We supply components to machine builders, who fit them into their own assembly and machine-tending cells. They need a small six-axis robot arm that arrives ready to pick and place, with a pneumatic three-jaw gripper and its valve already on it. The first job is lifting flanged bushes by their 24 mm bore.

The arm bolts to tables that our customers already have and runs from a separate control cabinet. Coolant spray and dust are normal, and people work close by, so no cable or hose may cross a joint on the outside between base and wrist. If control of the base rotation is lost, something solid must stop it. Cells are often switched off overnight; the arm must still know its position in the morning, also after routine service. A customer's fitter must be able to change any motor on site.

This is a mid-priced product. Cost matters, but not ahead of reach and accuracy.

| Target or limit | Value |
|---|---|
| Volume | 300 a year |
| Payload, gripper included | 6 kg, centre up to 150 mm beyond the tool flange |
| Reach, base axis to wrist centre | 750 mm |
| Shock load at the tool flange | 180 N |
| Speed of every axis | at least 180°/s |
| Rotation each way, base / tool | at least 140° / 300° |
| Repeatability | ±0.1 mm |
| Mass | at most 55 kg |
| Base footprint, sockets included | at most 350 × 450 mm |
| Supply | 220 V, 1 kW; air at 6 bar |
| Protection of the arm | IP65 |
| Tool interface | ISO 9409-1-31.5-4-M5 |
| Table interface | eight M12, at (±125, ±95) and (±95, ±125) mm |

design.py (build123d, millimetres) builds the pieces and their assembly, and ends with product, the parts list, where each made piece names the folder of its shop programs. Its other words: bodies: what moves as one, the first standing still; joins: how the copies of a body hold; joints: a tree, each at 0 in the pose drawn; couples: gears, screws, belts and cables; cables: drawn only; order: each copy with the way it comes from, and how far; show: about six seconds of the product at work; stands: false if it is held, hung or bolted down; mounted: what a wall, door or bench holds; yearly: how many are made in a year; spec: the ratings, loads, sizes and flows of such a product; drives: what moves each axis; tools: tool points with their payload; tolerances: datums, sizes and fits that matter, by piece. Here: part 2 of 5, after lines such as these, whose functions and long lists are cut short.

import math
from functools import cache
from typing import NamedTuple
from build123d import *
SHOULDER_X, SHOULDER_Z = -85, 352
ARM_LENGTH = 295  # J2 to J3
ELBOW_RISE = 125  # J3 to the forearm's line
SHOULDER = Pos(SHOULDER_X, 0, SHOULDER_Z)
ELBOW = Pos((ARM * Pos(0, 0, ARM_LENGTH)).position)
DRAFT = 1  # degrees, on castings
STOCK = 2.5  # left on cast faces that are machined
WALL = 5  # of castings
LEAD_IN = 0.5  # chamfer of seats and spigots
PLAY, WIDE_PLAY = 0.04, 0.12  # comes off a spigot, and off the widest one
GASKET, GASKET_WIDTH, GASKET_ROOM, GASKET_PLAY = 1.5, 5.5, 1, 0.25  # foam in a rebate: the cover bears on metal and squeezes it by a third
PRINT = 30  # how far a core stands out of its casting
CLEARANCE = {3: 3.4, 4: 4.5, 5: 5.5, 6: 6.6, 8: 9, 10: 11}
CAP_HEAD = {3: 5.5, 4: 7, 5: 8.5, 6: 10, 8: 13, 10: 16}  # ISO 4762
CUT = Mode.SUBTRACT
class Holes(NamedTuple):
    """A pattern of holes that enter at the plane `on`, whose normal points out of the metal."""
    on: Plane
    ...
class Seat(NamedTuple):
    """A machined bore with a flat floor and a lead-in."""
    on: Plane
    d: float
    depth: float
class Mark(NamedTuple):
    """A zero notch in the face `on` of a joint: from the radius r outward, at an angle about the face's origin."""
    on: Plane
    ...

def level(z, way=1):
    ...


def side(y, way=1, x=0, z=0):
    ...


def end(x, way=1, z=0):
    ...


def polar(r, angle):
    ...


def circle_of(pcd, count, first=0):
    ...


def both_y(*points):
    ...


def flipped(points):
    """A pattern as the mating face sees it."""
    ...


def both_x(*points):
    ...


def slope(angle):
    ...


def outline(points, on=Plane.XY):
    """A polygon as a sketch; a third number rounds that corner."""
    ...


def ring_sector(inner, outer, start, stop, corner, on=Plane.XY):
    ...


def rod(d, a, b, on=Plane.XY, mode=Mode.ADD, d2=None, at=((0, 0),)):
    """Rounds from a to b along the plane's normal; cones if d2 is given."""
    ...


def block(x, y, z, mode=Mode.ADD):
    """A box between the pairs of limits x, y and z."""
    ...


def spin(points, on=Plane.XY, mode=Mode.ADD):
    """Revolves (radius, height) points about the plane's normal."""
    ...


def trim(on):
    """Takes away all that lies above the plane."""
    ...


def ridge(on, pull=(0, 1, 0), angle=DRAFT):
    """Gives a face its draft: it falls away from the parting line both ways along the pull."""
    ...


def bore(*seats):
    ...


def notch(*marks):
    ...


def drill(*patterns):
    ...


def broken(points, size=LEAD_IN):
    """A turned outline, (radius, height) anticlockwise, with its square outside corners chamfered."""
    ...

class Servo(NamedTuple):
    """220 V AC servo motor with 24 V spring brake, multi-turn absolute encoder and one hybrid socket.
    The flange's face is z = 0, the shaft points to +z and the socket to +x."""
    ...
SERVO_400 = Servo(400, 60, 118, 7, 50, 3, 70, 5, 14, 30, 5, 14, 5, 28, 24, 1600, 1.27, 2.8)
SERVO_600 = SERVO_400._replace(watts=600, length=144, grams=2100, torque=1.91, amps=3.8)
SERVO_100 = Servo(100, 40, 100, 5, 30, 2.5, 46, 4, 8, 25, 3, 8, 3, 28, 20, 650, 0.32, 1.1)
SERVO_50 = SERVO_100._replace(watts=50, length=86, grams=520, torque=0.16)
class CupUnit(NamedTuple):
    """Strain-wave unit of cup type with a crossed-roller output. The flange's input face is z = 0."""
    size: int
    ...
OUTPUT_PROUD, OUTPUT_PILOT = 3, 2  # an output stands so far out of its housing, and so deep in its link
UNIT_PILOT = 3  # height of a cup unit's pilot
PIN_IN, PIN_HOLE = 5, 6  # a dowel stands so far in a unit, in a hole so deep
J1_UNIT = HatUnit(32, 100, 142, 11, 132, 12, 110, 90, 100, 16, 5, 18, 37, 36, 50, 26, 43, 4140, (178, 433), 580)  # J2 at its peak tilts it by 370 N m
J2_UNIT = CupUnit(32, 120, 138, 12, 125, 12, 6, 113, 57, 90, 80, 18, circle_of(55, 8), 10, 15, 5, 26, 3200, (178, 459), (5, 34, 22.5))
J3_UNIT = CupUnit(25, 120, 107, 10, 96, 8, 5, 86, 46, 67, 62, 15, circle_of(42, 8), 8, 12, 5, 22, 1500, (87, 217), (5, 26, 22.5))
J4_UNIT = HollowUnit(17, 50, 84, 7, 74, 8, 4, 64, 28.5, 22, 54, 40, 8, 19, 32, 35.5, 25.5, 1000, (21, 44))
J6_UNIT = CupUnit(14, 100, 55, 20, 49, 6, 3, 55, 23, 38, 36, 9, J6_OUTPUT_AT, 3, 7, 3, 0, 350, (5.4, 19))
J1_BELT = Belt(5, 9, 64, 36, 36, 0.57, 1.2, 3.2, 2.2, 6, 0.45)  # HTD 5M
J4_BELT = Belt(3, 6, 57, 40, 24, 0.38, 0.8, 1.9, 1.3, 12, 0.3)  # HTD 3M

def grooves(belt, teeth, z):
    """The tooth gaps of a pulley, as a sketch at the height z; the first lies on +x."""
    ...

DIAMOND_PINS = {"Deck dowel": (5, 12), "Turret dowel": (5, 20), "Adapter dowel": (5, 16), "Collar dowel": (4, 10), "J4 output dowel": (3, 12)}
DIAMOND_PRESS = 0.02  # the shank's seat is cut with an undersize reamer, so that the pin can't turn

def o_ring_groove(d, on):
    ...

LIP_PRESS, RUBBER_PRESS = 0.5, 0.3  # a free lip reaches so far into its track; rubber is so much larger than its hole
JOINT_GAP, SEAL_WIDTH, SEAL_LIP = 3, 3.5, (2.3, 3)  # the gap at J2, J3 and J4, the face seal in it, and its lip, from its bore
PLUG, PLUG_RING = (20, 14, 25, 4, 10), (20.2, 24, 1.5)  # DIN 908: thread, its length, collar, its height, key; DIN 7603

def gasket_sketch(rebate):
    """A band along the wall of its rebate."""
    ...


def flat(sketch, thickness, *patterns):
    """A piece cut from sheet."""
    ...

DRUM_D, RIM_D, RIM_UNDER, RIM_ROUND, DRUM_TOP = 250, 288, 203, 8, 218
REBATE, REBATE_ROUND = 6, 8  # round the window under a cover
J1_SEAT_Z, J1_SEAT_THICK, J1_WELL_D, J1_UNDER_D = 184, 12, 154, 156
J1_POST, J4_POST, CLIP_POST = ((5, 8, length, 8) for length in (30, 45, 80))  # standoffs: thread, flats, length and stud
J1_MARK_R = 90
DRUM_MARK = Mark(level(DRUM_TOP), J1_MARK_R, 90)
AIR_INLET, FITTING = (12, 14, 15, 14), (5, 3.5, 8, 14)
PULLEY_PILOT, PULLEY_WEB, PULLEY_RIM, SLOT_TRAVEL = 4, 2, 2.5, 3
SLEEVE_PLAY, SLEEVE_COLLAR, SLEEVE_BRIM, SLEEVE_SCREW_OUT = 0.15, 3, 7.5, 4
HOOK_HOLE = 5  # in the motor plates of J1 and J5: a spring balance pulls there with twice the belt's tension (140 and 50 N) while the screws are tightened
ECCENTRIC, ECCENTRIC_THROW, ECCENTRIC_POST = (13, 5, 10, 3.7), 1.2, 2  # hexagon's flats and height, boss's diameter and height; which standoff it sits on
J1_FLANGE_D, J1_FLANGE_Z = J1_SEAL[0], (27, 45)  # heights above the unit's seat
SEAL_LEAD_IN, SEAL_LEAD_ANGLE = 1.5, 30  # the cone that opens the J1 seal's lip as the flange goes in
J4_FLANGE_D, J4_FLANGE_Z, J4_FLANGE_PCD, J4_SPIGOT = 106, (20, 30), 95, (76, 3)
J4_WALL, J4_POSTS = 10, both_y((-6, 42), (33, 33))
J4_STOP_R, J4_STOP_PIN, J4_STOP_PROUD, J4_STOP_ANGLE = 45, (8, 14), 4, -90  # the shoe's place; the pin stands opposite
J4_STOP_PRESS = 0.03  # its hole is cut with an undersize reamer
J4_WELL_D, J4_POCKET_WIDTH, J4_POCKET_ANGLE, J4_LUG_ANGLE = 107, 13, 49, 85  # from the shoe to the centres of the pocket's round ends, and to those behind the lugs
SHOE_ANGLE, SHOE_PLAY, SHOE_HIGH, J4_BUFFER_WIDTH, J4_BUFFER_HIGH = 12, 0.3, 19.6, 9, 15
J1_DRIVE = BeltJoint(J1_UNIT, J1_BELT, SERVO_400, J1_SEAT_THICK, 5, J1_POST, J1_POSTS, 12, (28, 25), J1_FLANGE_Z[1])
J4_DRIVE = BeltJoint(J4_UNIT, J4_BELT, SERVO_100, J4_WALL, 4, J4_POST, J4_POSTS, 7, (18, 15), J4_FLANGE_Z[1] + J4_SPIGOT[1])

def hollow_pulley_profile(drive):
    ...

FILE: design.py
def hollow_pulley_holes(drive):
    return Holes(level(drive.teeth_top() - drive.face, -1), drive.unit.input_holes().at, "clear", 3, drive.face + PULLEY_WEB)


def make_hollow_pulley(drive):
    with BuildPart() as pulley:
        spin(hollow_pulley_profile(drive))
        extrude(grooves(drive.belt, drive.belt.driven, drive.teeth_top()), amount=-drive.face, mode=CUT)
        drill(hollow_pulley_holes(drive))
    return pulley.part


def motor_plate_sketch(corners, servo, centre, slots, screw, hooks=(), eccentrics=()):
    with BuildSketch() as sketch:
        add(outline([(*p, 5) for p in corners]))
        with Locations((centre, 0)):
            Circle(servo.pilot / 2 + 0.15, mode=CUT)
        with Locations(*slots):
            SlotCenterToCenter(SLOT_TRAVEL, CLEARANCE[screw], mode=CUT)
        for at in hooks:
            with Locations(at):
                Circle(HOOK_HOLE / 2, mode=CUT)
        for at in eccentrics:
            with Locations(at):
                SlotCenterToCenter(2 * ECCENTRIC_THROW + 1, ECCENTRIC[2] + 0.25, rotation=90, mode=CUT)
    return sketch.sketch


def motor_plate_holes(servo, centre, thickness):
    return Holes(level(thickness), [(centre + x, y) for x, y in servo.holes()], "tap through", servo.screw, thickness)


def mirrored(half):
    return half + flipped(half[::-1])


J1_PLATE_HALF, J1_HOOK_AT = [(113, 10), (102, 33), (68, 52), (31, 52)], [(105.5, 0)]
J4_PLATE_HALF = [(56, 24), (43, 44), (4, 49), (-15, 49), (-15, 33), (14, 26)]


def j1_motor_plate_sketch():
    return motor_plate_sketch(mirrored(J1_PLATE_HALF), SERVO_400, J1_BELT.centres(), J1_DRIVE.posts, J1_POST[0], J1_HOOK_AT)


def j4_motor_plate_sketch():
    slots = [at for k, at in enumerate(J4_POSTS) if k != ECCENTRIC_POST]
    return motor_plate_sketch(mirrored(J4_PLATE_HALF), SERVO_100, J4_BELT.centres(), slots, J4_POST[0], eccentrics=[J4_POSTS[ECCENTRIC_POST]])


def eccentric_hole():
    return Holes(level(ECCENTRIC[1]), [(0, 0)], "clear", J4_POST[0], ECCENTRIC[1] + ECCENTRIC[3])


def eccentric_hexagon():
    with BuildSketch() as hexagon, Locations((0, ECCENTRIC_THROW)):
        RegularPolygon(ECCENTRIC[0] / 2, 6, major_radius=False)
    return hexagon.sketch


def make_eccentric():
    """The hexagon bears on z = 0; hexagon and boss stand off the screw's hole toward +y."""
    _, high, boss, deep = ECCENTRIC
    with BuildPart() as bush:
        extrude(eccentric_hexagon(), amount=high)
        rod(boss, -deep, 0, at=[(0, ECCENTRIC_THROW)])
        drill(eccentric_hole())
    return bush.part


def make_j1_motor_plate():
    return flat(j1_motor_plate_sketch(), J1_DRIVE.plate, motor_plate_holes(SERVO_400, J1_BELT.centres(), J1_DRIVE.plate))


def make_j4_motor_plate():
    return flat(j4_motor_plate_sketch(), J4_DRIVE.plate, motor_plate_holes(SERVO_100, J4_BELT.centres(), J4_DRIVE.plate))


def sleeve_profile(drive):
    """The sleeve keeps the cables off the spinning input shaft; its collar bears on z = 0."""
    r, inner, low = (drive.sleeve[0] - SLEEVE_PLAY) / 2, drive.sleeve[1] / 2, -drive.sleeve_length()
    return broken([(inner, low), (r, low), (r, 0), (r + SLEEVE_BRIM, 0), (r + SLEEVE_BRIM, SLEEVE_COLLAR), (inner, SLEEVE_COLLAR)], 0.4)


def sleeve_holes(drive):
    return Holes(level(SLEEVE_COLLAR), circle_of(drive.sleeve[0] + 2 * SLEEVE_SCREW_OUT, 2), "clear", 3, SLEEVE_COLLAR)


def sleeve_threads(drive):
    return Holes(level(drive.sleeve_top), sleeve_holes(drive).at, "tap", 3, 6.5)


def make_sleeve(drive):
    with BuildPart() as sleeve:
        spin(sleeve_profile(drive))
        drill(sleeve_holes(drive))
    return sleeve.part


def j1_flange_profile():
    """It lies between the reducer and the turret, centres them on each other, and is the lip seal's track."""
    (low, top), face, r, way = J1_FLANGE_Z, J1_UNIT.length, (J1_FLANGE_D - WIDE_PLAY) / 2, J1_DRIVE.sleeve[0] / 2
    lead_in = [(r - SEAL_LEAD_IN, low), (r, low + SEAL_LEAD_IN / slope(SEAL_LEAD_ANGLE))]
    return broken([(J1_UNIT.od / 2, low), *lead_in, (r, top), (way, top), (way, face), (J1_UNIT.od / 2, face)])


def j4_flange_profile():
    (low, top), face, spigot = J4_FLANGE_Z, J4_UNIT.length, (J4_SPIGOT[0] - PLAY) / 2
    return broken([(J4_UNIT.output / 2, low), (J4_FLANGE_D / 2, low), (J4_FLANGE_D / 2, top), (spigot, top), (spigot, top + J4_SPIGOT[1]),
                   (J4_DRIVE.sleeve[0] / 2, top + J4_SPIGOT[1]), (J4_DRIVE.sleeve[0] / 2, face), (J4_UNIT.output / 2, face)])


TURRET_SCREW_AT, TURRET_DOWEL_AT = J1_UNIT.output_holes().at, J1_UNIT.output_pin().at
TURRET_CLIP_AT, TURRET_CLIP_TURN, TURRET_POST = (25, 41), 125, (5, 8, 30, 7)
FOREARM_SCREW_AT, FOREARM_DOWEL_AT = circle_of(J4_FLANGE_PCD, 6), [polar(J4_FLANGE_PCD / 2, 30)]
J1_FLANGE_WEB, J4_FLANGE_THICK, J4_FLANGE_WEB = J1_FLANGE_Z[1] - J1_UNIT.length, J4_FLANGE_Z[1] - J4_FLANGE_Z[0], J4_DRIVE.sleeve_top - J4_UNIT.length
J1_FLANGE_HOLES = [Holes(level(J1_FLANGE_Z[1]), TURRET_SCREW_AT, "clear", J1_UNIT.screw, J1_FLANGE_WEB),
                   Holes(level(J1_FLANGE_Z[1]), TURRET_DOWEL_AT, "ream through", J1_UNIT.output_pin().size - DIAMOND_PRESS, J1_FLANGE_WEB),
                   sleeve_threads(J1_DRIVE)._replace(kind="tap through", depth=J1_FLANGE_WEB),
                   Holes(level(J1_FLANGE_Z[1]), [TURRET_CLIP_AT], "tap through", TURRET_POST[0], J1_FLANGE_WEB)]
J4_FLANGE_HOLES = [Holes(level(J4_DRIVE.sleeve_top), J4_UNIT.output_holes().at, "clear", 4, J4_FLANGE_WEB),
                   Holes(level(J4_FLANGE_Z[0], -1), FOREARM_SCREW_AT, "clear", 4, J4_FLANGE_THICK, 4.2),
                   Holes(level(J4_FLANGE_Z[1]), FOREARM_DOWEL_AT, "ream", 4, 5), sleeve_threads(J4_DRIVE),
                   Holes(level(J4_DRIVE.sleeve_top), J4_UNIT.output_pin().at, "ream through", J4_UNIT.output_pin().size - DIAMOND_PRESS, J4_FLANGE_WEB),
                   Holes(level(J4_FLANGE_Z[1]), [polar(J4_STOP_R, J4_STOP_ANGLE + 180)], "ream through", J4_STOP_PIN[0] - J4_STOP_PRESS, J4_FLANGE_THICK)]

# The moving stop of J1 hangs under the reducer's output on four of the turret's screws; its post meets the lever's finger at 163 degrees.
# The stretched arm with 6 kg brings 76 J at full speed, which leaves 50 for a motor that still pushes: a monitor must cut its power within 14 degrees,
# as the whole way would bring 84. One spring takes 126 J in 18 of its 63 with 14 kN, while the finger gives way
# by 26 (24 degrees) with 10.5 kN: 660 N m about J1, which tilts the J2 bearing by 570.
STOP_FOOT_R, STOP_FOOT_ANGLE, STOP_FOOT_Z, STOP_SINK = (57, 74), 53, (15, J1_UNIT.length - J1_UNIT.flange), 5.5
J1_STOP_R, STOP_POST, STOP_POST_LOW, STOP_ROUND = 65, (14, 24), 2, 1.5  # the post's size along the radius and across it
STOP_SCREW_AT = [at for at in TURRET_SCREW_AT if at[0] > polar(J1_STOP_R, STOP_FOOT_ANGLE)[0]]
STOP_HOLES = Holes(level(STOP_FOOT_Z[0], -1), STOP_SCREW_AT, "clear", J1_UNIT.screw, STOP_FOOT_Z[1] - STOP_FOOT_Z[0], STOP_SINK)


def stop_foot_sketch(on=Plane.XY):
    return ring_sector(*STOP_FOOT_R, -STOP_FOOT_ANGLE, STOP_FOOT_ANGLE, STOP_ROUND, on)


def stop_post_sketch(on=Plane.XY):
    with BuildSketch(on) as sketch, Locations((J1_STOP_R, 0)):
        RectangleRounded(*STOP_POST, STOP_ROUND)
    return sketch.sketch


def make_j1_stop():
    with BuildPart() as stop:
        extrude(stop_foot_sketch(level(STOP_FOOT_Z[0])), amount=STOP_HOLES.depth, dir=(0, 0, 1))
        extrude(stop_post_sketch(level(STOP_POST_LOW)), amount=STOP_FOOT_Z[0] - STOP_POST_LOW)
        drill(STOP_HOLES)
    return stop.part


def make_j1_output_flange():
    with BuildPart() as flange:
        spin(j1_flange_profile())
        drill(*J1_FLANGE_HOLES)
    return flange.part


def make_j4_output_flange():
    with BuildPart() as flange:
        spin(j4_flange_profile())
        drill(*J4_FLANGE_HOLES)
    return flange.part


def collar_pocket(start, stop, on=Plane.XY):
    """A round-ended pocket along the wall of the J4 well."""
    with BuildSketch(on) as pocket:
        SlotArc(Edge.make_three_point_arc(*[polar((J4_WELL_D - J4_POCKET_WIDTH) / 2, angle) for angle in (start, (start + stop) / 2, stop)]), J4_POCKET_WIDTH)
    return pocket.sketch


def stop_shoe_sketch(on=Plane.XY):
    return ring_sector(J4_UNIT.od / 2 + SHOE_PLAY, J4_WELL_D / 2 - SHOE_PLAY, -SHOE_ANGLE, SHOE_ANGLE, 0.5, on)


def make_j4_stop_shoe():
    return flat(stop_shoe_sketch(), SHOE_HIGH)


def j4_buffer_sketch():
    """It lies along the well's wall, presses on the shoe, and fills the pocket's round end, where it is bonded."""
    outer = J4_WELL_D / 2 - SHOE_PLAY
    with BuildSketch() as sketch:
        add(ring_sector(outer - J4_BUFFER_WIDTH, outer, SHOE_ANGLE - math.degrees(RUBBER_PRESS / outer), J4_LUG_ANGLE, 0))
        add(collar_pocket(0, J4_POCKET_ANGLE), mode=Mode.INTERSECT)
    return sketch.sketch


@cache
def make_j4_buffer():
    return flat(j4_buffer_sketch(), J4_BUFFER_HIGH)


# ---------------------------------------------------------------- in-line joints J2, J3 and J6
class LineJoint(NamedTuple):
    unit: CupUnit
    servo: Servo
    adapter: float  # from the motor's face to the unit's
    flange: float  # thickness of the adapter's flange
    spigot: float
    o_ring: float
    washer: float  # thickness of the retaining washer

    def motor(self):
        return Pos(0, 0, -self.adapter)

    def shoulder(self):
        return self.servo.pilot_height + 0.5 - self.adapter

    def tip(self):
        return self.servo.shaft_length - self.adapter

    def motor_holes(self):
        return Holes(level(-self.adapter, -1), self.servo.holes(), "tap", self.servo.screw, {4: 8, 5: 10.5}[self.servo.screw])

    def tie_holes(self):
        """Two sunk screws hold adapter and reducer together on their way into the link."""
        return Holes(level(-self.flange, -1), circle_of(self.unit.pcd, 2), "clear", 4, self.flange, 4.4)

    def pin_hole(self):
        """One dowel clocks reducer, adapter and link."""
        return Holes(level(0), [(0, self.unit.pcd / 2)], "ream through", ADAPTER_PIN - DIAMOND_PRESS, self.flange)

    def unit_holes(self):
        return Holes(level(0, -1), self.tie_holes().at, "plain", 4, self.unit.flange), Holes(level(0, -1), flipped(self.pin_hole().at), "plain", ADAPTER_PIN, PIN_HOLE)


ADAPTER_PIN, ADAPTER_PIN_LENGTH = DIAMOND_PINS["Adapter dowel"]
RETAINER_D = {14: 17.5, 8: 14}  # by shaft; the larger passes the plug holes in the upper arm
J2_DRIVE = LineJoint(J2_UNIT, SERVO_600, 18, 7, 100, 98, 3)
J3_DRIVE = LineJoint(J3_UNIT, SERVO_400, 18, 7, 84, 76, 3)
J6_DRIVE = LineJoint(J6_UNIT, SERVO_50, 17, 8, 0, 0, 1.5)
J2_EARTH_HOLE = Holes(level(-J2_DRIVE.adapter, -1), [(40, 0)], "tap", 4, 8.5)


def adapter_bores(drive):
    """The unit's pilot, the through bore that takes the motor's pilot, and that bore's mouth on the motor's side."""
    return [Seat(level(0), drive.unit.pilot, UNIT_PILOT + 0.5), Seat(level(-UNIT_PILOT - 0.5), drive.servo.pilot, drive.adapter - UNIT_PILOT - 0.5),
            Seat(level(-drive.adapter, -1), drive.servo.pilot, drive.servo.pilot_height)]


def adapter_profile(drive):
    pilot, motor, _ = adapter_bores(drive)
    r, spigot, low = drive.unit.od / 2, (drive.spigot - PLAY) / 2, -drive.adapter
    return broken([(motor.d / 2, low), (spigot, low), (spigot, -drive.flange), (r, -drive.flange), (r, 0), (pilot.d / 2, 0), (pilot.d / 2, -pilot.depth),
                   (motor.d / 2, -pilot.depth)])


def adapter_holes(drive):
    return [drive.unit.holes()._replace(on=level(0), depth=drive.flange), drive.motor_holes(), drive.tie_holes(), drive.pin_hole()]


def make_adapter(drive, *patterns):
    with BuildPart() as adapter:
        spin(adapter_profile(drive))
        o_ring_groove(drive.o_ring, level(0))
        drill(*adapter_holes(drive), *patterns)
    return adapter.part


def shaft_sleeve_profile(drive):
    r, length = drive.servo.shaft / 2, -drive.unit.hub - drive.shoulder()
    return broken([(r + 0.05, 0), (1.5 * r, 0), (1.5 * r, length), (r + 0.05, length)], 0.2)


def retainer_sketch(drive):
    with BuildSketch() as sketch:
        Circle(RETAINER_D[drive.servo.shaft] / 2)
        Circle(CLEARANCE[drive.servo.end_screw] / 2, mode=CUT)
    return sketch.sketch


def make_shaft_sleeve(drive):
    with BuildPart() as sleeve:
        spin(shaft_sleeve_profile(drive))
    return sleeve.part


def make_retainer(drive):
    return flat(retainer_sketch(drive), drive.washer)


class Liner(NamedTuple):
    """Lines the ring-shaped room round a reducer: it covers the screw heads, which key it, bridges the joint's gap, and carries the face seal."""
    unit: CupUnit
    chamber: float
    end: float  # from the unit's input face
    window: tuple  # where the cables come in: between two angles, and up to a height

    def d(self):
        return self.chamber - LINER_PLAY

    def floor(self):
        return self.unit.flange + self.unit.screw + LINER_WALL + 0.3

    def arm_bore(self):
        return self.chamber + 2 * LINER_GAP


LINER_WALL, LINER_PLAY, LINER_GAP = 1.2, 0.3, 0.75


def make_liner(liner):
    unit, r, (start, stop, top) = liner.unit, liner.d() / 2, liner.window
    hub, head = unit.body / 2 + 0.4, CAP_HEAD[unit.screw] + 0.8
    with BuildPart() as guide:
        spin([(hub, unit.flange), (r - LEAD_IN, unit.flange), (r, unit.flange + LEAD_IN), (r, liner.end - 0.4), (r - 0.4, liner.end), (r - LINER_WALL, liner.end),
              (r - LINER_WALL, liner.floor()), (hub, liner.floor())])
        with BuildSketch(Plane.XY.offset(unit.flange)), PolarLocations(unit.pcd / 2 - head / 2, unit.screws, 180 / unit.screws):
            SlotCenterToCenter(head, head)
        extrude(amount=liner.floor() - LINER_WALL - unit.flange, mode=CUT)
        extrude(outline([(0, 0), polar(2 * r, -start), polar(2 * r, -stop)], level(liner.floor())), amount=top - liner.floor(), dir=(0, 0, 1), mode=CUT)
    return guide.part


# ---------------------------------------------------------------- motor caps
class Cap(NamedTuple):
    d: float
    height: float
    face: float  # diameter of the flat end
    chamfer: float  # its height
    pcd: float
    screw: int
    notch: float  # width of the four screw notches
    floor: float  # height of their floors
    spigot: float

    def holes(self):
        return Holes(level(self.floor), circle_of(self.pcd, 4), "clear", self.screw, self.floor)

    def o_ring(self):
        return self.spigot + 2


CAP_WALL, CAP_FLANGE, CAP_SPIGOT, CAP_PLAY = 4.5, 6, 3, 0.4
SHOULDER_CAP = Cap(154, 36, 127, 11, 141, 5, 14, 8, 124)
ELBOW_CAP = Cap(121, 44, 96, 13, 106, 4, 13, 24, 88)


def cap_skin(cap):
    low, knee = -CAP_SPIGOT - 2, cap.height - cap.chamfer
    with BuildPart() as skin:
        spin([(0, low), (cap.d / 2 - low * slope(DRAFT), low), (cap.d / 2 - knee * slope(DRAFT), knee), (cap.face / 2, cap.height), (0, cap.height)])
    return skin.part


def cap_core(cap):
    mouth, inner, top = cap.spigot / 2 - 3.5, cap.d / 2 - CAP_WALL - 0.5, cap.height - CAP_WALL
    with BuildPart() as core:
        spin([(0, -PRINT), (mouth - 1, -PRINT), (mouth, -CAP_SPIGOT - 2), (mouth, CAP_FLANGE - 1), (inner, CAP_FLANGE + 1, 3), (inner, cap.height - cap.chamfer - 2, 4),
              (cap.face / 2 - 2, top, 4), (0, top)])
        with BuildSketch(Plane.XY.offset(CAP_FLANGE - 2)):  # metal behind the notches
            with PolarLocations(cap.pcd / 2 + cap.notch / 2, 4):
                SlotCenterToCenter(cap.notch, cap.notch + 7)
        extrude(amount=cap.height, mode=CUT)
    return core.part


def cap_notches(cap):
    with BuildSketch(Plane.XY.offset(cap.floor)) as notches:
        with PolarLocations(cap.pcd / 2 + cap.notch / 2, 4):
            SlotCenterToCenter(cap.notch, cap.notch)
    return notches.sketch


def make_cap(cap):
    with BuildPart() as cover:
        add(cap_skin(cap))
        add(cap_core(cap), mode=CUT)
        r = (cap.spigot - CAP_PLAY) / 2
        spin([(0, -CAP_SPIGOT), (r - LEAD_IN, -CAP_SPIGOT), (r, LEAD_IN - CAP_SPIGOT), (r, 0), (cap.d, 0), (cap.d, -PRINT), (0, -PRINT)], mode=CUT)
        o_ring_groove(cap.o_ring(), level(0, -1))
        extrude(cap_notches(cap), amount=cap.height, mode=CUT)
        drill(cap.holes())
    return cover.part


# ---------------------------------------------------------------- turret
TURRET_D, TURRET_FOOT_D, TURRET_FOOT_Z, TURRET_FLARE = 176, 188, DRUM_TOP + 1, 10
TURRET_TOP_Z, TURRET_SLOPE, TURRET_CHAMFER = 388, 23, 13  # the top's height on the axis, and its fall to the rear
BULGE_BACK, BULGE_HALF, BULGE_ROUND, BULGE_TOP, BULGE_CHAMFER = 123, 32, 16, 283, 10  # hollow, behind the column
BARREL_D, BARREL_HALF = 156.5, 89
BARREL_CAP_Y = -TURRET_FOOT_D / 2  # the seam lies flush with the foot, so that the turret stands flat on the mill
TURRET_RING_D, TURRET_RING_THICK = 114, 20
J2_RING_Y, RING_THICK, J2_CHAMBER_D, CAP_RING = 39, 20, 142, 14
J2_WINDOW = (54, 82), (63, 80), (-62, -6)  # where the cables enter the ring-shaped room, from the J2 axis
J2_LINER, J2_MARK_R = Liner(J2_UNIT, J2_CHAMBER_D, 57, (-46, -3, 36)), 75
TURRET_SEAT_Z = J1_SEAT_Z + J1_FLANGE_Z[1]
J2 = SHOULDER * side(J2_RING_Y + J2_DRIVE.flange).location


def barrel(y, way=1):
    return side(y, way, SHOULDER_X, SHOULDER_Z)


TURRET_FOOT_SEAT = Seat(level(TURRET_FOOT_Z, -1), J1_FLANGE_D, TURRET_SEAT_Z - TURRET_FOOT_Z)
TURRET_FOOT_HOLES = [Holes(level(TURRET_SEAT_Z, -1), TURRET_SCREW_AT, "tap", J1_UNIT.screw, 12.5), Holes(level(TURRET_SEAT_Z, -1), TURRET_DOWEL_AT, "ream", 5, 8)]
TURRET_J2_SEATS = [Seat(barrel(BARREL_HALF), J2_CHAMBER_D, BARREL_HALF - J2_RING_Y), Seat(barrel(J2_RING_Y), J2_DRIVE.spigot, RING_THICK)]
TURRET_J2_HOLES = Holes(barrel(J2_RING_Y), J2_UNIT.holes().at, "tap", J2_UNIT.screw, 12.5)
TURRET_J2_PIN = J2_DRIVE.pin_hole()._replace(on=barrel(J2_RING_Y), kind="ream", size=ADAPTER_PIN, depth=PIN_IN)
TURRET_MARKS = Mark(level(TURRET_FOOT_Z, -1), J1_MARK_R, -DRUM_MARK.angle), Mark(barrel(BARREL_HALF), J2_MARK_R, 90)  # J2's zero: the upper arm upright
TURRET_CAP_SEAT = Seat(barrel(BARREL_CAP_Y, -1), SHOULDER_CAP.spigot, CAP_RING)
TURRET_CAP_HOLES = Holes(barrel(BARREL_CAP_Y, -1), SHOULDER_CAP.holes().at, "tap", SHOULDER_CAP.screw, 9.5)


def turret_column(inset, bottom):
    """The upright part with its sloping, chamfered top."""
    r, top = TURRET_D / 2 - inset, Plane.XY.offset(TURRET_TOP_Z - 1.1 * inset).rotated((0, TURRET_SLOPE, 0))
    with BuildPart() as column:
        with BuildSketch(Plane.XY.offset(bottom)):
            Circle(r)
        for plane, half in ((top.shift_origin(top.origin).move(Pos(0, 0, -TURRET_CHAMFER)), r), (top, r - TURRET_CHAMFER)):
            with BuildSketch(plane):
                Ellipse(half / math.cos(math.radians(TURRET_SLOPE)), half)
        loft(ruled=True)
        if not inset:
            ridge(top.offset(-0.05))
    return column.part


def bulge_section(z, out, front=40):
    back, half = BULGE_BACK + out, BULGE_HALF + out
    return outline([(front, -half), (back - 1, -half, BULGE_ROUND + out), (back, 0), (back - 1, half, BULGE_ROUND + out), (front, half)], Plane.XY.offset(z))

def turret_bulge():
    flare = (TURRET_FOOT_D - TURRET_D) / 2 - 0.5
    with BuildPart() as bulge:
        loft([bulge_section(z, out) for z, out in ((TURRET_FOOT_Z - 5, flare), (TURRET_FOOT_Z + 2, flare), (TURRET_FOOT_Z + TURRET_FLARE - 0.5, 0),
                                                   (BULGE_TOP - BULGE_CHAMFER, 0), (BULGE_TOP + 1, -BULGE_CHAMFER - 1))], ruled=True)
        ridge(level(BULGE_TOP), angle=2)
    return bulge.part


@cache
def turret_skin():
    """The turret's outside as cast, parted at y = 0."""
    near, far, r = BARREL_CAP_Y - STOCK, BARREL_HALF + STOCK, BARREL_D / 2
    with BuildPart() as skin:
        spin([(0, TURRET_FOOT_Z - 5), (TURRET_FOOT_D / 2, TURRET_FOOT_Z - 5), (TURRET_FOOT_D / 2, TURRET_FOOT_Z + 2.5), (TURRET_D / 2, TURRET_FOOT_Z + TURRET_FLARE),
              (0, TURRET_FOOT_Z + TURRET_FLARE)])
        add(turret_column(0, TURRET_FOOT_Z + TURRET_FLARE))
        add(turret_bulge())
        ridge(level(TURRET_FOOT_Z - STOCK - 1.5, -1))
        spin([(0, near), (r + near * slope(DRAFT), near), (r, 0), (r - far * slope(DRAFT), far), (0, far)], barrel(0))
    return skin.part


@cache
def turret_core():
    floor, ring, flange = TURRET_SEAT_Z + TURRET_RING_THICK, J2_RING_Y - RING_THICK, BARREL_CAP_Y + CAP_RING
    inner, chamber, reach = BARREL_D / 2 - WALL - 1, J2_CHAMBER_D / 2 - 2, BARREL_HALF + PRINT
    mouth, neck, foot = SHOULDER_CAP.spigot / 2 - 2, J2_DRIVE.spigot / 2 - 2, J1_FLANGE_D / 2 - 2
    with BuildPart() as core:
        add(turret_column(WALL, floor))
        loft([bulge_section(z, out) for z, out in ((floor + 0.5, -WALL), (BULGE_TOP - BULGE_CHAMFER - 2, -WALL), (BULGE_TOP - WALL - 0.5, -BULGE_CHAMFER - 2))], ruled=True)
        extrude(bulge_section(TURRET_FOOT_Z + 7, -WALL - 0.5, TURRET_D / 2 - WALL + 2), amount=floor - TURRET_FOOT_Z, dir=(0, 0, 1))
        rod(BARREL_D - 2, ring, reach, barrel(0), CUT)  # the reducer's chamber is a full tube
        rod(BARREL_D - 2, -reach, flange, barrel(0), CUT)
        spin([(0, -reach), (mouth - 1, -reach), (mouth, BARREL_CAP_Y), (mouth, flange), (inner, flange, 4), (inner, ring, 4), (neck, ring), (neck, J2_RING_Y + STOCK),
              (chamber, J2_RING_Y + STOCK), (chamber, BARREL_HALF), (chamber - 1, reach), (0, reach)], barrel(0))
        spin([(0, TURRET_FOOT_Z - PRINT - 10), (foot, TURRET_FOOT_Z - PRINT - 10), (foot, TURRET_SEAT_Z - STOCK), (TURRET_RING_D / 2, TURRET_SEAT_Z - STOCK),
              (TURRET_RING_D / 2, floor + 1), (0, floor + 1)])
        x, y, z = J2_WINDOW
        block([SHOULDER_X + v for v in x], y, [SHOULDER_Z + v for v in z])
    return core.part


def make_turret():
    with BuildPart() as turret:
        add(turret_skin())
        add(turret_core(), mode=CUT)
        for face in (level(TURRET_FOOT_Z, -1), barrel(BARREL_HALF), barrel(BARREL_CAP_Y, -1)):
            rod(2 * BULGE_BACK + 40 if face.origin.Z < SHOULDER_Z else BARREL_D + 2, 0, 10, face, CUT)
        bore(TURRET_FOOT_SEAT, *TURRET_J2_SEATS, TURRET_CAP_SEAT)
        drill(*TURRET_FOOT_HOLES, TURRET_J2_HOLES, TURRET_J2_PIN, TURRET_CAP_HOLES)
        notch(*TURRET_MARKS)
    return turret.part


# ---------------------------------------------------------------- upper arm: J2 at the origin, z along the arm
ELBOW_FACE_Y = 74  # the end of the J3 barrel, which stands out of the elbow housing on the arm's side
SHOULDER_HUB_D, ELBOW_HUB_D, WAIST_HALF, CREASE_Z, CREASE_Y, ARM_EDGE = 157, 126, 56, 177, 79, 4
ARM_FACE_Y, ARM_ELBOW_Y = BARREL_HALF + JOINT_GAP, ELBOW_FACE_Y + JOINT_GAP
ARM_BACK_Y, ARM_BACK_WALL, ARM_FLOOR, ARM_COVER_THICK = 149, 7, 6, 3
# Round each hub the back wall is twice as thick, and a full tube ties it to the flanks and the floor. The liner seats on a ledge in that tube
HUB_WALL, HUB_FILLET, ROOM_ROUND, LEDGE, CABLE_GAP_Y, GAP_ROUND = 14.5, 4, 2, 1.5, 109, 6
LEDGE_Y = ARM_BACK_Y - HUB_WALL - LEDGE
ARM_OPENING_HALF, ARM_REBATE_TOP, ARM_EARTH_X = 40.5, 37, 19
ARM_RIBS, RIB_THICK, RIB_TOP = (120, 195), 5, 110
ARM_OPENING_HIGH = 40  # the arm is a closed box, but for a window over each rib's saddle
J3_RING_Y, J3_CHAMBER_D = 30, 110
J3_LINER, J3_MARK_R = Liner(J3_UNIT, J3_CHAMBER_D, 65, (2, 78, 31)), 59
J2_OUTPUT_Y = J2_RING_Y + J2_DRIVE.flange + J2_UNIT.length
J3_OUTPUT_Y = J3_RING_Y + J3_DRIVE.flange + J3_UNIT.length
CLAMP_X, CLAMP_SPAN, CLAMP_BOSS, CLAMP_SEAT, CLAMP_SIZE = -19, 28, 10, 12, (38, 11, 15, 1.5)  # harness saddles on the ribs, 1 lower than the bundle
ARM_SCREW_AT = both_x((44, -44), (58, 30), (50, 150), (49.5, 215), (38, ARM_LENGTH + 33))


class Hub(NamedTuple):
    """A boss in the arm that bolts to a reducer's output. Behind its plug lies the motor's end screw,
    so that the motor can be drawn from the cap's side while the arm stays on"""
    unit: CupUnit
    z: float
    face: float
    floor: float
    d: float
    cup: float
    liner: Liner
    gap: tuple  # between these angles, from +x toward +z, the cables pass the tube

    def seats(self):
        return [Seat(side(self.face - OUTPUT_PILOT, -1, z=self.z), self.unit.output, OUTPUT_PILOT),
                Seat(side(ARM_BACK_Y - GASKET_ROOM, z=self.z), self.cup, ARM_BACK_Y - GASKET_ROOM - self.face - self.floor)]

    def holes(self):
        return Holes(side(self.face, -1, z=self.z), self.unit.output_at, "clear", self.unit.output_screw, self.floor)

    def pin_hole(self):
        pin = self.unit.output_pin()
        return Holes(side(self.face, -1, z=self.z), flipped(pin.at), "ream", pin.size, 7)

    def plug_hole(self):
        return Holes(side(self.face, -1, z=self.z), [(0, 0)], "tap through", PLUG[0], self.floor)


ARM_HUBS = Hub(J2_UNIT, 0, J2_OUTPUT_Y, 12, 88, 75, J2_LINER, (102, 146)), Hub(J3_UNIT, ARM_LENGTH, J3_OUTPUT_Y, 10, 70, 58, J3_LINER, (213, 256))
ARM_BORES = [Seat(side(face, -1, z=hub.z), hub.liner.arm_bore(), LEDGE_Y - face) for hub, face in zip(ARM_HUBS, (ARM_FACE_Y, ARM_ELBOW_Y))]  # for the liners
ARM_MARKS = Mark(ARM_BORES[0].on, J2_MARK_R, -90), Mark(ARM_BORES[1].on, J3_MARK_R, 0)  # J3's zero: the forearm square to the upper arm
ARM_COVER_HOLES = Holes(side(ARM_BACK_Y), [(x, -z) for x, z in ARM_SCREW_AT], "tap", 4, 8.5)
ARM_CLAMP_HOLES = Holes(side(RIB_TOP), [(CLAMP_X + way * CLAMP_SPAN / 2, -z) for z in ARM_RIBS for way in (1, -1)], "tap", 5, 8)
ARM_EARTH_HOLE = Holes(side(RIB_TOP), [(ARM_EARTH_X, -ARM_RIBS[0])], "tap", 4, 8.5)


def arm_flank(inset):
    """Where a flank leaves the shoulder hub, its waist, and where it meets the elbow hub."""
    def tangent(r, z, way):
        reach = math.hypot(WAIST_HALF - inset, CREASE_Z - z)
        x, up = polar(r, math.degrees(math.atan2(CREASE_Z - z, WAIST_HALF - inset) + way * math.acos(r / reach)))
        return x, z + up

    return tangent(SHOULDER_HUB_D / 2 - inset, 0, -1), (WAIST_HALF - inset, CREASE_Z), tangent(ELBOW_HUB_D / 2 - inset, ARM_LENGTH, 1)


def arm_outline(on, inset=0):
    r1, r2 = SHOULDER_HUB_D / 2 - inset, ELBOW_HUB_D / 2 - inset
    low, waist, high = arm_flank(inset)
    flip = lambda p: (-p[0], p[1])
    with BuildSketch(on) as sketch:
        with BuildLine():
            Polyline(low, waist, high)
            ThreePointArc(high, (0, ARM_LENGTH + r2), flip(high))
            Polyline(flip(high), flip(waist), flip(low))
            ThreePointArc(flip(low), (0, -r1), low)
        make_face()
    return sketch.sketch


def under_arm_face(lift):
    """All that lies on the robot's side of the arm's creased inner face, raised by lift."""
    start = SHOULDER_HUB_D / 2 + 1
    points = [(ARM_FACE_Y + lift, -100), (ARM_FACE_Y + lift, start), (CREASE_Y + lift, CREASE_Z), (CREASE_Y + lift, 400), (0, 400), (0, -100)]
    with BuildPart() as space:
        extrude(outline(points, Plane.YZ), amount=100, both=True)
    return space.part


def arm_edge():
    """What a rounded edge takes off between a flank and the inner face; it runs out at both hubs."""
    low, waist, high = arm_flank(1)
    with BuildPart() as edge:
        for hub, share, y, r in ((low, 0.85, ARM_FACE_Y, 0), (low, (CREASE_Z - SHOULDER_HUB_D / 2 - 1) / (CREASE_Z - low[1]), ARM_FACE_Y, ARM_EDGE), (low, 0, CREASE_Y, ARM_EDGE),
                                 (high, 0.5, CREASE_Y, ARM_EDGE), (high, 0.85, CREASE_Y, 0)):
            x, z = (a + share * (b - a) for a, b in zip(waist, hub))
            x, y = x + (ARM_EDGE - r) / 2, y - (ARM_EDGE - r) / 2
            with BuildSketch(Plane.XY.offset(z)):
                with BuildLine():
                    bow = ThreePointArc((x - 2 * ARM_EDGE, y - 1), (x - 0.4 * ARM_EDGE, y + 0.4 * ARM_EDGE), (x + 1, y + 2 * ARM_EDGE))
                    Polyline(bow @ 1, (x + 5, y - 5), bow @ 0)
                make_face()
        loft(ruled=True)
    return edge.part


@cache
def arm_skin():
    """The arm's outside as cast, parted at its back."""
    back, front = ARM_BACK_Y + STOCK, ARM_ELBOW_Y - STOCK
    shrink = (back - CREASE_Y + 5) * slope(DRAFT)
    with BuildPart() as skin:
        loft([arm_outline(side(back, -1)), arm_outline(side(CREASE_Y - 5, -1), shrink)], ruled=True)
        add(under_arm_face(0), mode=CUT)
        add([edge := arm_edge(), edge.mirror(Plane.YZ)], mode=CUT)
        rod(ELBOW_HUB_D - 3.2, front, CREASE_Y + 1, side(0, z=ARM_LENGTH), d2=ELBOW_HUB_D - 2.5)
        rod(SHOULDER_HUB_D - 2.4, ARM_FACE_Y - STOCK, ARM_FACE_Y + 1, side(0), d2=SHOULDER_HUB_D - 2.1)
    return skin.part


def cable_gap(hub, on, inner, outer):
    return ring_sector(inner, outer, *hub.gap, 0, on)


@cache
def arm_core():
    roof = ARM_BACK_Y - ARM_BACK_WALL
    with BuildPart() as core:
        with BuildSketch(side(roof, -1)) as room:  # between the two tubes
            add(arm_outline(Plane.XY, WALL + 1))
            for hub, seat in zip(ARM_HUBS, ARM_BORES):
                with Locations((0, hub.z)):
                    Circle(seat.d / 2 + WALL, mode=CUT)
            fillet([v for v in room.vertices() if abs(v.Y - CREASE_Z) > 1 and abs(v.X) > 1], ROOM_ROUND)
        extrude(amount=roof - CREASE_Y)
        add(under_arm_face(ARM_FLOOR), mode=CUT)
        for z in ARM_RIBS:
            block((-100, 100), (0, RIB_TOP + STOCK), (z - RIB_THICK / 2, z + RIB_THICK / 2), CUT)
        block((-RIB_THICK / 2, RIB_THICK / 2), (0, RIB_TOP - 4), ARM_RIBS, CUT)
        rod(CLAMP_BOSS, 0, RIB_TOP + STOCK, side(0), CUT, at=ARM_CLAMP_HOLES.at + ARM_EARTH_HOLE.at)
        for hub, (_, chamber, _), face in zip(ARM_HUBS, ARM_BORES, (ARM_FACE_Y, ARM_ELBOW_Y)):
            axis = side(0, z=hub.z)
            wall, boss, bottom = chamber / 2 - 2, hub.face - OUTPUT_PILOT - STOCK, ARM_BACK_Y - HUB_WALL
            spin([(0, face - PRINT), (wall - 1.5, face - PRINT), (wall, face - STOCK), (wall, bottom, LEDGE), (hub.d / 2, bottom, HUB_FILLET), (hub.d / 2, boss), (0, boss)], axis)
            with BuildPart() as gap:
                extrude(cable_gap(hub, side(CABLE_GAP_Y, -1, z=hub.z), wall - 2, chamber / 2 + WALL + 1), amount=LEDGE_Y - CABLE_GAP_Y, dir=(0, 1, 0))
                fillet(gap.edges().filter_by(GeomType.LINE).filter_by(Axis.Y, reverse=True), GAP_ROUND)
            rod(hub.cup - 4, hub.face + hub.floor + STOCK, ARM_BACK_Y + STOCK, axis)
            rod(hub.cup - 4, ARM_BACK_Y + STOCK, ARM_BACK_Y + PRINT, axis, d2=hub.cup - 7)
        rod(12, ARM_BACK_Y - 14, roof + 1, side(0), CUT, at=ARM_COVER_HOLES.at)
        for z in ARM_RIBS:
            loft([arm_opening(side(roof - 1 + up, -1, z=z), up * slope(DRAFT)) for up in (0, PRINT + ARM_BACK_WALL)], ruled=True)
    return core.part


def arm_opening(on, inset):
    high, half = ARM_OPENING_HIGH / 2 - inset, ARM_OPENING_HALF - inset
    return outline([(half, -high, 14), (half, high, 14), (-half, high, 14), (-half, -high, 14)], on)


def arm_rebate(on=Plane.XY):
    """It takes in both cups and the windows between them."""
    half, top = ARM_OPENING_HALF + REBATE, ARM_LENGTH + ARM_REBATE_TOP
    return outline([(half, -half, ARM_OPENING_HALF), (half, top, ARM_REBATE_TOP), (-half, top, ARM_REBATE_TOP), (-half, -half, ARM_OPENING_HALF)], on)


def make_upper_arm():
    with BuildPart() as arm:
        add(arm_skin())
        add(arm_core(), mode=CUT)
        trim(side(ARM_BACK_Y))
        extrude(arm_rebate(side(ARM_BACK_Y, -1)), amount=GASKET_ROOM, both=True, mode=CUT)
        for hub, d, face in zip(ARM_HUBS, (SHOULDER_HUB_D, ELBOW_HUB_D), (ARM_FACE_Y, ARM_ELBOW_Y)):
            rod(d, face - 10, face, side(0, z=hub.z), CUT)
            rod(hub.d + 2, hub.face - 10, hub.face - OUTPUT_PILOT, side(0, z=hub.z), CUT)
            bore(*hub.seats())
            drill(hub.holes(), hub.pin_hole(), hub.plug_hole())
        for seat, hub in zip(ARM_BORES, ARM_HUBS):
            r, inner = seat.d / 2, hub.d / 2 + 2
            spin([(inner, 0), (r + LEAD_IN, 0), (r, -LEAD_IN), (r, -seat.depth), (inner, -seat.depth)], seat.on, CUT)
        notch(*ARM_MARKS)
        with BuildSketch(side(RIB_TOP)):
            with Locations(*[(CLAMP_X, -z) for z in ARM_RIBS]):
                SlotCenterToCenter(CLAMP_SPAN, CLAMP_SEAT)
            with Locations(*ARM_EARTH_HOLE.at):
                Circle(CLAMP_SEAT / 2)
        extrude(amount=2 * STOCK, mode=CUT)
        drill(ARM_COVER_HOLES, ARM_CLAMP_HOLES, ARM_EARTH_HOLE)
    return arm.part


def make_arm_liner(hub):
    """A trough that carries the joint's liner on over the tube, the back wall and the boss; it seats on z = 0, and z points toward the joint."""
    outer, boss, wall = hub.liner.arm_bore() / 2 - LINER_PLAY / 2, hub.d / 2 + 1.2, LINER_WALL
    mouth, nose = LEDGE_Y - (hub.face - hub.unit.length + hub.liner.end) - 0.5, LEDGE_Y - hub.face + 1
    with BuildPart() as trough:
        spin([(boss, 0), (outer - LEAD_IN, 0), (outer, LEAD_IN), (outer, mouth), (outer - wall + 0.4, mouth), (outer - wall, mouth - 0.4), (outer - wall, wall, 1),
              (boss + wall, wall, 1), (boss + wall, nose - 0.4), (boss + wall - 0.4, nose), (boss, nose)])
        extrude(cable_gap(hub._replace(gap=(hub.gap[0] + 1, hub.gap[1] - 1)), level(wall), outer - 4, outer + 1), amount=LEDGE_Y - CABLE_GAP_Y - wall - 1, dir=(0, 0, 1), mode=CUT)
    return trough.part


def arm_cover_sketch():
    with BuildSketch() as sketch:
        add(arm_outline(Plane.XY, 1))
        with Locations(*ARM_SCREW_AT):
            Circle(CLEARANCE[4] / 2, mode=CUT)
    return sketch.sketch


def make_arm_cover():
    return flat(arm_cover_sketch(), ARM_COVER_THICK)


def make_arm_gasket():
    return flat(gasket_sketch(arm_rebate()), GASKET)


def make_harness_saddle():
    long, wide, high, thick = CLAMP_SIZE
    with BuildPart() as saddle:
        block((-long / 2, long / 2), (-wide / 2, wide / 2), (0, thick))
        block((-6 - thick, 6 + thick), (-wide / 2, wide / 2), (0, high + thick))
        block((-6, 6), (-wide, wide), (0, high), CUT)
        rod(CLEARANCE[5], 0, thick, mode=CUT, at=both_x((CLAMP_SPAN / 2, 0)))
    return saddle.part


# ---------------------------------------------------------------- elbow housing: J3 at the origin
OCTAGON_HALF, OCTAGON_HIGH, OCTAGON_FLAT, OCTAGON_BACK = 62, 61, 40, 80
COLLAR_D, COLLAR_FRONT, COLLAR_BACK = 120, -144, -116
BLOCK_Y, BLOCK_FRONT, BLOCK_KNEE, BLOCK_CHAMFER, ELBOW_BARREL_D = (-56, 61), -91, 28, 10, 121.5  # on the cap's side the block is set back under the octagon
ELBOW_CAP_Y = -61.5
ZERO_PAD = (-141, -124), 16, 61.5  # a pad on the collar, with its mate on the forearm: along it, half its height, and how far out
J4_MARK_R = 57
REAR_FRAME, REAR_RIM, REAR_CORNER, REAR_COVER_THICK = 13, 11, 10.5, 5  # the window leaves a rim, and more at the corners for the screws
REAR_STOCK, REAR_ROUND = 4, 6.5  # the window is cast smaller, so that the frame's bars feed its corners, and is milled out with this radius
DUCT_X, DUCT_Y, DUCT_KNEE, DUCT_TOP = (7, 59), (51, 72.5), 80, 112  # the cables leave the ring-shaped room through a duct on the arm's side
J4_SEAT_X, J4_UNDER_D, ELBOW_EARTH_AT = -117, 106, (-45.5, 0)
J3 = ELBOW * side(J3_RING_Y + J3_DRIVE.flange).location
J4_SEAT = Plane((J4_SEAT_X, 0, ELBOW_RISE), x_dir=(0, 0, -1), z_dir=(-1, 0, 0))
J4 = ELBOW * J4_SEAT.location
REAR_SCREW_AT = both_y(*both_x((46, 45.5)))

VALVE_AT, VALVE_SEAT_Z = (54, -25), ELBOW_RISE + OCTAGON_HIGH - 1
VALVE_PLATE_X, VALVE_PLATE_Y, VALVE_PLATE_THICK, VALVE_PLATE_SPARE = (38, 109), (-62, 6), 3, [(100, -4), (100, -50)]
VALVE_SCREW_AT, VALVE_PORT_AT = [(9, 8), (9, -8)], [(-3, 18), (-3, 6), (-3, -6)]  # ports in the mounting face: P, A, B
VALVE_WAY, VALVE_GASKET_WIDTH, VALVE_GASKET = 10.5, 3, 4.5  # foam in the plate's window, squeezed by a third
VALVE_LEAD_AT, GROMMET = (26, -24), (8, 3, 11)


def in_collar(points, kind, size, depth):
    """Holes in the J4 bulkhead, at points in the J4 unit's frame."""
    return Holes(end(J4_SEAT_X, -1, ELBOW_RISE), [(-y, x) for x, y in points], kind, size, depth)


def on_valve(points):
    return [(VALVE_AT[0] + x, VALVE_AT[1] + y) for x, y in points]


ELBOW_J3_SEATS = [Seat(side(ELBOW_FACE_Y), J3_CHAMBER_D, ELBOW_FACE_Y - J3_RING_Y), Seat(side(J3_RING_Y), J3_DRIVE.spigot, RING_THICK)]
ELBOW_J3_HOLES = Holes(side(J3_RING_Y), J3_UNIT.holes().at, "tap", J3_UNIT.screw, 9.5)
ELBOW_J3_PIN = J3_DRIVE.pin_hole()._replace(on=side(J3_RING_Y), kind="ream", size=ADAPTER_PIN, depth=PIN_IN)
ELBOW_CAP_SEAT = Seat(side(ELBOW_CAP_Y, -1), ELBOW_CAP.spigot, CAP_RING)
ELBOW_CAP_HOLES = Holes(side(ELBOW_CAP_Y, -1), ELBOW_CAP.holes().at, "tap", ELBOW_CAP.screw, 7.5)
ELBOW_J4_SEATS = [Seat(end(COLLAR_FRONT, -1, ELBOW_RISE), J4_WELL_D, J4_SEAT_X - COLLAR_FRONT - J4_BUFFER_HIGH),
                  Seat(end(J4_SEAT_X - J4_BUFFER_HIGH, -1, ELBOW_RISE), J4_UNIT.od + 1, J4_BUFFER_HIGH), Seat(end(J4_SEAT_X, -1, ELBOW_RISE), J4_UNIT.body, J4_WALL)]
ELBOW_POCKETS = [(J4_STOP_ANGLE - J4_POCKET_ANGLE, J4_STOP_ANGLE + J4_POCKET_ANGLE), (J4_STOP_ANGLE + J4_LUG_ANGLE, J4_STOP_ANGLE + 360 - J4_LUG_ANGLE)]  # the lugs stand between them
ELBOW_J4_HOLES = [in_collar(J4_UNIT.holes().at, "clear", J4_UNIT.screw, J4_WALL), in_collar(J4_POSTS, "tap through", J4_POST[0], J4_WALL),
                  in_collar([ELBOW_EARTH_AT], "tap through", 4, J4_WALL), in_collar(J4_UNIT.pin().at, "ream", J4_UNIT.pin().size - DIAMOND_PRESS, PIN_IN)]
ELBOW_MARKS = Mark(ELBOW_J3_SEATS[0].on, J3_MARK_R - 1, 0), Mark(ELBOW_J4_SEATS[0].on, J4_MARK_R, 180)
ELBOW_REAR_HOLES = Holes(end(OCTAGON_BACK, 1, ELBOW_RISE), REAR_SCREW_AT, "tap", 4, 8.5)
ELBOW_TOP_HOLES = [Holes(level(VALVE_SEAT_Z), on_valve(VALVE_SCREW_AT), "tap through", 3, 9), Holes(level(VALVE_SEAT_Z), on_valve(VALVE_PORT_AT), "plain", VALVE_WAY, 9),
                   Holes(level(VALVE_SEAT_Z + 2), [VALVE_LEAD_AT], "plain", GROMMET[0], 10)]


def octagon(inset, on, crown=0, corner=0, r=0):
    """The housing's section; crown is the draft of its top and bottom, corner widens its chamfers, and r rounds it."""
    wide, high, flat_half = OCTAGON_HALF - inset, OCTAGON_HIGH - inset, OCTAGON_FLAT - 0.41 * inset - corner
    half = [(flat_half, -high + crown), (wide, -flat_half), (wide, flat_half), (flat_half, high - crown)]
    top = [(0, high)] if crown else []
    return outline([(way * x, way * y, r) if r else (way * x, way * y) for way in (1, -1) for x, y in half + top], on)


def rear_window():
    return octagon(REAR_RIM, ELBOW_REAR_HOLES.on, corner=REAR_CORNER, r=REAR_ROUND)


def rear_rebate(on=Plane.XY):
    return octagon(REAR_RIM - REBATE, on, corner=REAR_CORNER, r=REBATE_ROUND)


def elbow_block(inset):
    """The chamfered block between the octagon and the J3 barrel."""
    r = ELBOW_BARREL_D / 2 - 0.6
    toe = polar(r, math.degrees(math.atan2(BLOCK_KNEE, BLOCK_FRONT) + math.acos(r / math.hypot(BLOCK_KNEE, BLOCK_FRONT))))
    corners = [(BLOCK_FRONT, ELBOW_RISE), (BLOCK_FRONT, BLOCK_KNEE), toe, (0, -30), (r, -4), (r, ELBOW_RISE)]
    steps = [(0, inset)]
    for face in BLOCK_Y:
        way, shoulder = math.copysign(1, face), abs(face) - BLOCK_CHAMFER - 0.41 * inset
        steps += [(way * shoulder, inset + shoulder * slope(DRAFT)), (face - way * inset, BLOCK_CHAMFER + 0.41 * inset + 1)]
    sections = [side(y, -1).location * offset(outline(corners), -by, kind=Kind.INTERSECTION) if by else side(y, -1).location * outline(corners) for y, by in sorted(steps)]
    with BuildPart() as lower:
        loft(sections, ruled=True)
    return lower.part


@cache
def elbow_block_pair():
    return elbow_block(0), elbow_block(WALL)


def elbow_head():
    """Octagon, cone and collar."""
    axis, front, back = end(0, 1, ELBOW_RISE), COLLAR_FRONT - STOCK - 1, OCTAGON_BACK + STOCK + 1
    (x0, x1), half, out = ZERO_PAD
    with BuildPart() as head:
        extrude(octagon(0, axis.offset(front), OCTAGON_FLAT * slope(DRAFT)), amount=back - front, dir=(1, 0, 0))
        spin([(0, front), (COLLAR_D / 2, front), (COLLAR_D / 2, COLLAR_BACK), (COLLAR_D / 2 + 20, COLLAR_BACK + 20), (COLLAR_D / 2 + 20, back), (0, back)], axis, Mode.INTERSECT)
        ridge(end(front + 0.1, -1))
        ridge(end(back - 0.1))
        with BuildSketch(side(6 - out, -1, (x0 + x1) / 2, ELBOW_RISE)):
            RectangleRounded(x1 - x0 + 1, 2 * half + 1, 3)
        extrude(amount=6, taper=5)
    return head.part


def elbow_duct():
    (front, back), out, root = DUCT_X, DUCT_Y[1], OCTAGON_FLAT - 2
    with BuildPart() as duct:
        extrude(outline([(front, -1), (back + 0.6, -1), (back + 0.6, DUCT_TOP, 8), (front, DUCT_TOP, 8)], side(root, -1)), amount=root - out, taper=DRAFT)
        trim(Plane((0, out, DUCT_KNEE), z_dir=(0, DUCT_TOP - DUCT_KNEE, out - OCTAGON_HALF + 2)))
    return duct.part


@cache
def elbow_skin():
    """The housing's outside as cast, parted at y = 0."""
    r, near, far = ELBOW_BARREL_D / 2, ELBOW_CAP_Y - STOCK, ELBOW_FACE_Y + STOCK
    with BuildPart() as skin:
        add(elbow_head())
        add(elbow_block_pair()[0])
        add(elbow_duct())
        spin([(0, near), (r + near * slope(DRAFT), near), (r, 0), (r - far * slope(DRAFT), far), (0, far)], side(0))
    return skin.part


def elbow_head_room():
    axis, front, back = end(0, 1, ELBOW_RISE), J4_SEAT_X + J4_WALL + STOCK, OCTAGON_BACK - REAR_FRAME
    with BuildPart() as room:
        extrude(octagon(WALL, axis.offset(front)), amount=back - front, dir=(1, 0, 0))
        spin([(0, front), (J4_UNDER_D / 2, front), (J4_UNDER_D / 2 + 25, front + 20), (J4_UNDER_D / 2 + 25, back), (0, back)], axis, Mode.INTERSECT)
    return room.part


@cache
def elbow_core():
    ring, flange, inner, reach = J3_RING_Y - RING_THICK, ELBOW_CAP_Y + CAP_RING, ELBOW_BARREL_D / 2 - WALL - 0.5, ELBOW_FACE_Y + PRINT
    mouth, neck, chamber = ELBOW_CAP.spigot / 2 - 2, J3_DRIVE.spigot / 2 - 2, J3_CHAMBER_D / 2 - 2
    axis, well, hole = end(0, 1, ELBOW_RISE), J4_WELL_D / 2 - 2, J4_UNIT.body / 2 - 2
    with BuildPart() as core:
        add(elbow_block_pair()[1])
        rod(ELBOW_BARREL_D - 2, ring, reach, side(0), CUT)  # the reducer's chamber is a full tube
        rod(ELBOW_BARREL_D - 2, -reach, flange, side(0), CUT)
        add(elbow_head_room())
        spin([(0, -reach), (mouth - 1, -reach), (mouth, ELBOW_CAP_Y), (mouth, flange), (inner, flange, 4), (inner, ring, 4), (neck, ring), (neck, J3_RING_Y + STOCK),
              (chamber, J3_RING_Y + STOCK), (chamber, ELBOW_FACE_Y), (chamber - 1, reach), (0, reach)], side(0))
        spin([(0, COLLAR_FRONT - PRINT - 10), (well, COLLAR_FRONT - PRINT - 10), (well, J4_SEAT_X - STOCK), (hole, J4_SEAT_X - STOCK),
              (hole, J4_SEAT_X + 20), (0, J4_SEAT_X + 20)], axis)
        for way in (1, -1):  # the lugs of the J4 stop
            lug = ring_sector(J4_UNIT.od / 2 - 2, well + 1, *sorted(J4_STOP_ANGLE + way * angle for angle in (J4_POCKET_ANGLE, J4_LUG_ANGLE)), 0, J4_SEAT)
            extrude(lug, amount=J4_BUFFER_HIGH + STOCK, dir=J4_SEAT.z_dir, mode=CUT)
        extrude(octagon(REAR_RIM + REAR_STOCK, axis.offset(OCTAGON_BACK - REAR_FRAME - 1), 0.5, REAR_CORNER), amount=REAR_FRAME + PRINT + 10, dir=(1, 0, 0))
        (x0, x1), (y0, y1), head = DUCT_X, DUCT_Y, ELBOW_RISE - OCTAGON_HIGH
        extrude(outline([(y0, 2), (y1 - WALL, 2), (y1 - WALL, DUCT_KNEE - 1), (OCTAGON_HALF - WALL - 1, DUCT_TOP - 4), (y0 - 7, DUCT_TOP - 4), (y0 - 7, head + 6), (y0, head - 1)],
                        end(x0 + WALL)), amount=x1 - x0 - 2 * WALL, dir=(1, 0, 0))
    return core.part


def make_elbow_housing():
    with BuildPart() as housing:
        add(elbow_skin())
        add(elbow_core(), mode=CUT)
        trim(end(COLLAR_FRONT, -1))
        trim(end(OCTAGON_BACK))
        extrude(rear_window(), amount=REAR_FRAME, both=True, mode=CUT)
        extrude(rear_rebate(ELBOW_REAR_HOLES.on), amount=GASKET_ROOM, both=True, mode=CUT)
        for face in (side(ELBOW_FACE_Y), side(ELBOW_CAP_Y, -1)):
            rod(ELBOW_BARREL_D + 2, 0, 10, face, CUT)
        block((VALVE_PLATE_X[0] - 1, OCTAGON_BACK), (-OCTAGON_HALF, OCTAGON_HALF), (VALVE_SEAT_Z, VALVE_SEAT_Z + 5), CUT)
        bore(*ELBOW_J3_SEATS, ELBOW_CAP_SEAT, *ELBOW_J4_SEATS)
        for angles in ELBOW_POCKETS:
            extrude(collar_pocket(*angles, J4_SEAT), amount=J4_BUFFER_HIGH, dir=J4_SEAT.z_dir, mode=CUT)
        rod(J4_UNDER_D, J4_SEAT_X + J4_WALL, J4_SEAT_X + J4_WALL + 2 * STOCK, end(0, 1, ELBOW_RISE), CUT)  # back-faced
        drill(ELBOW_J3_HOLES, ELBOW_J3_PIN, ELBOW_CAP_HOLES, *ELBOW_J4_HOLES, ELBOW_REAR_HOLES, *ELBOW_TOP_HOLES)
        notch(*ELBOW_MARKS)
    return housing.part


def rear_cover_sketch():
    with BuildSketch() as sketch:
        add(octagon(1, Plane.XY))
        with Locations(*REAR_SCREW_AT):
            Circle(CLEARANCE[4] / 2, mode=CUT)
    return sketch.sketch


def make_rear_cover():
    return flat(rear_cover_sketch(), REAR_COVER_THICK)


def make_rear_gasket():
    return flat(gasket_sketch(rear_rebate()), GASKET)


def valve_window(width):
    """A slot round the three fittings."""
    ports = on_valve(VALVE_PORT_AT)
    with BuildSketch() as window, Locations(ports[1]):
        SlotCenterToCenter(ports[0][1] - ports[2][1], width, rotation=90)
    return window.sketch


def valve_gasket_sketch():
    with BuildSketch() as sketch:
        add(valve_window(VALVE_WAY + 2 * VALVE_GASKET_WIDTH))
        add(valve_window(VALVE_WAY), mode=CUT)
    return sketch.sketch


def make_valve_gasket():
    return flat(valve_gasket_sketch(), VALVE_GASKET)


def valve_plate_sketch():
    with BuildSketch() as sketch:
        with Locations((sum(VALVE_PLATE_X) / 2, sum(VALVE_PLATE_Y) / 2)):
            RectangleRounded(VALVE_PLATE_X[1] - VALVE_PLATE_X[0], VALVE_PLATE_Y[1] - VALVE_PLATE_Y[0], 2)
        with Locations(*VALVE_PLATE_SPARE):
            Circle(CLEARANCE[5] / 2, mode=CUT)
        with Locations(*on_valve(VALVE_SCREW_AT)):
            Circle(CLEARANCE[3] / 2, mode=CUT)
        add(valve_window(VALVE_WAY + 2 * VALVE_GASKET_WIDTH), mode=CUT)
    return sketch.sketch


def make_valve_plate():
    return flat(valve_plate_sketch(), VALVE_PLATE_THICK)


VALVE_BODY, VALVE_END, VALVE_PILOT, VALVE_COIL, VALVE_PLUG = (27, 56, 18), 5, 20, 24, 27
VALVE_OUTLET = 9.7  # G1/8 side ports: P, A and B are plugged, both exhausts have flush silencers
VALVE = ELBOW * Pos(*VALVE_AT, VALVE_SEAT_Z + VALVE_PLATE_THICK)
VALVE_PORTS = Holes(level(0, -1), [(x, -y) for x, y in VALVE_PORT_AT], "plain", FITTING[0], 6)
VALVE_GLAND = -VALVE_BODY[0] / 2 - VALVE_PLUG / 2 - 1, -VALVE_BODY[1] / 2 - VALVE_PILOT + 12, VALVE_BODY[2] / 2
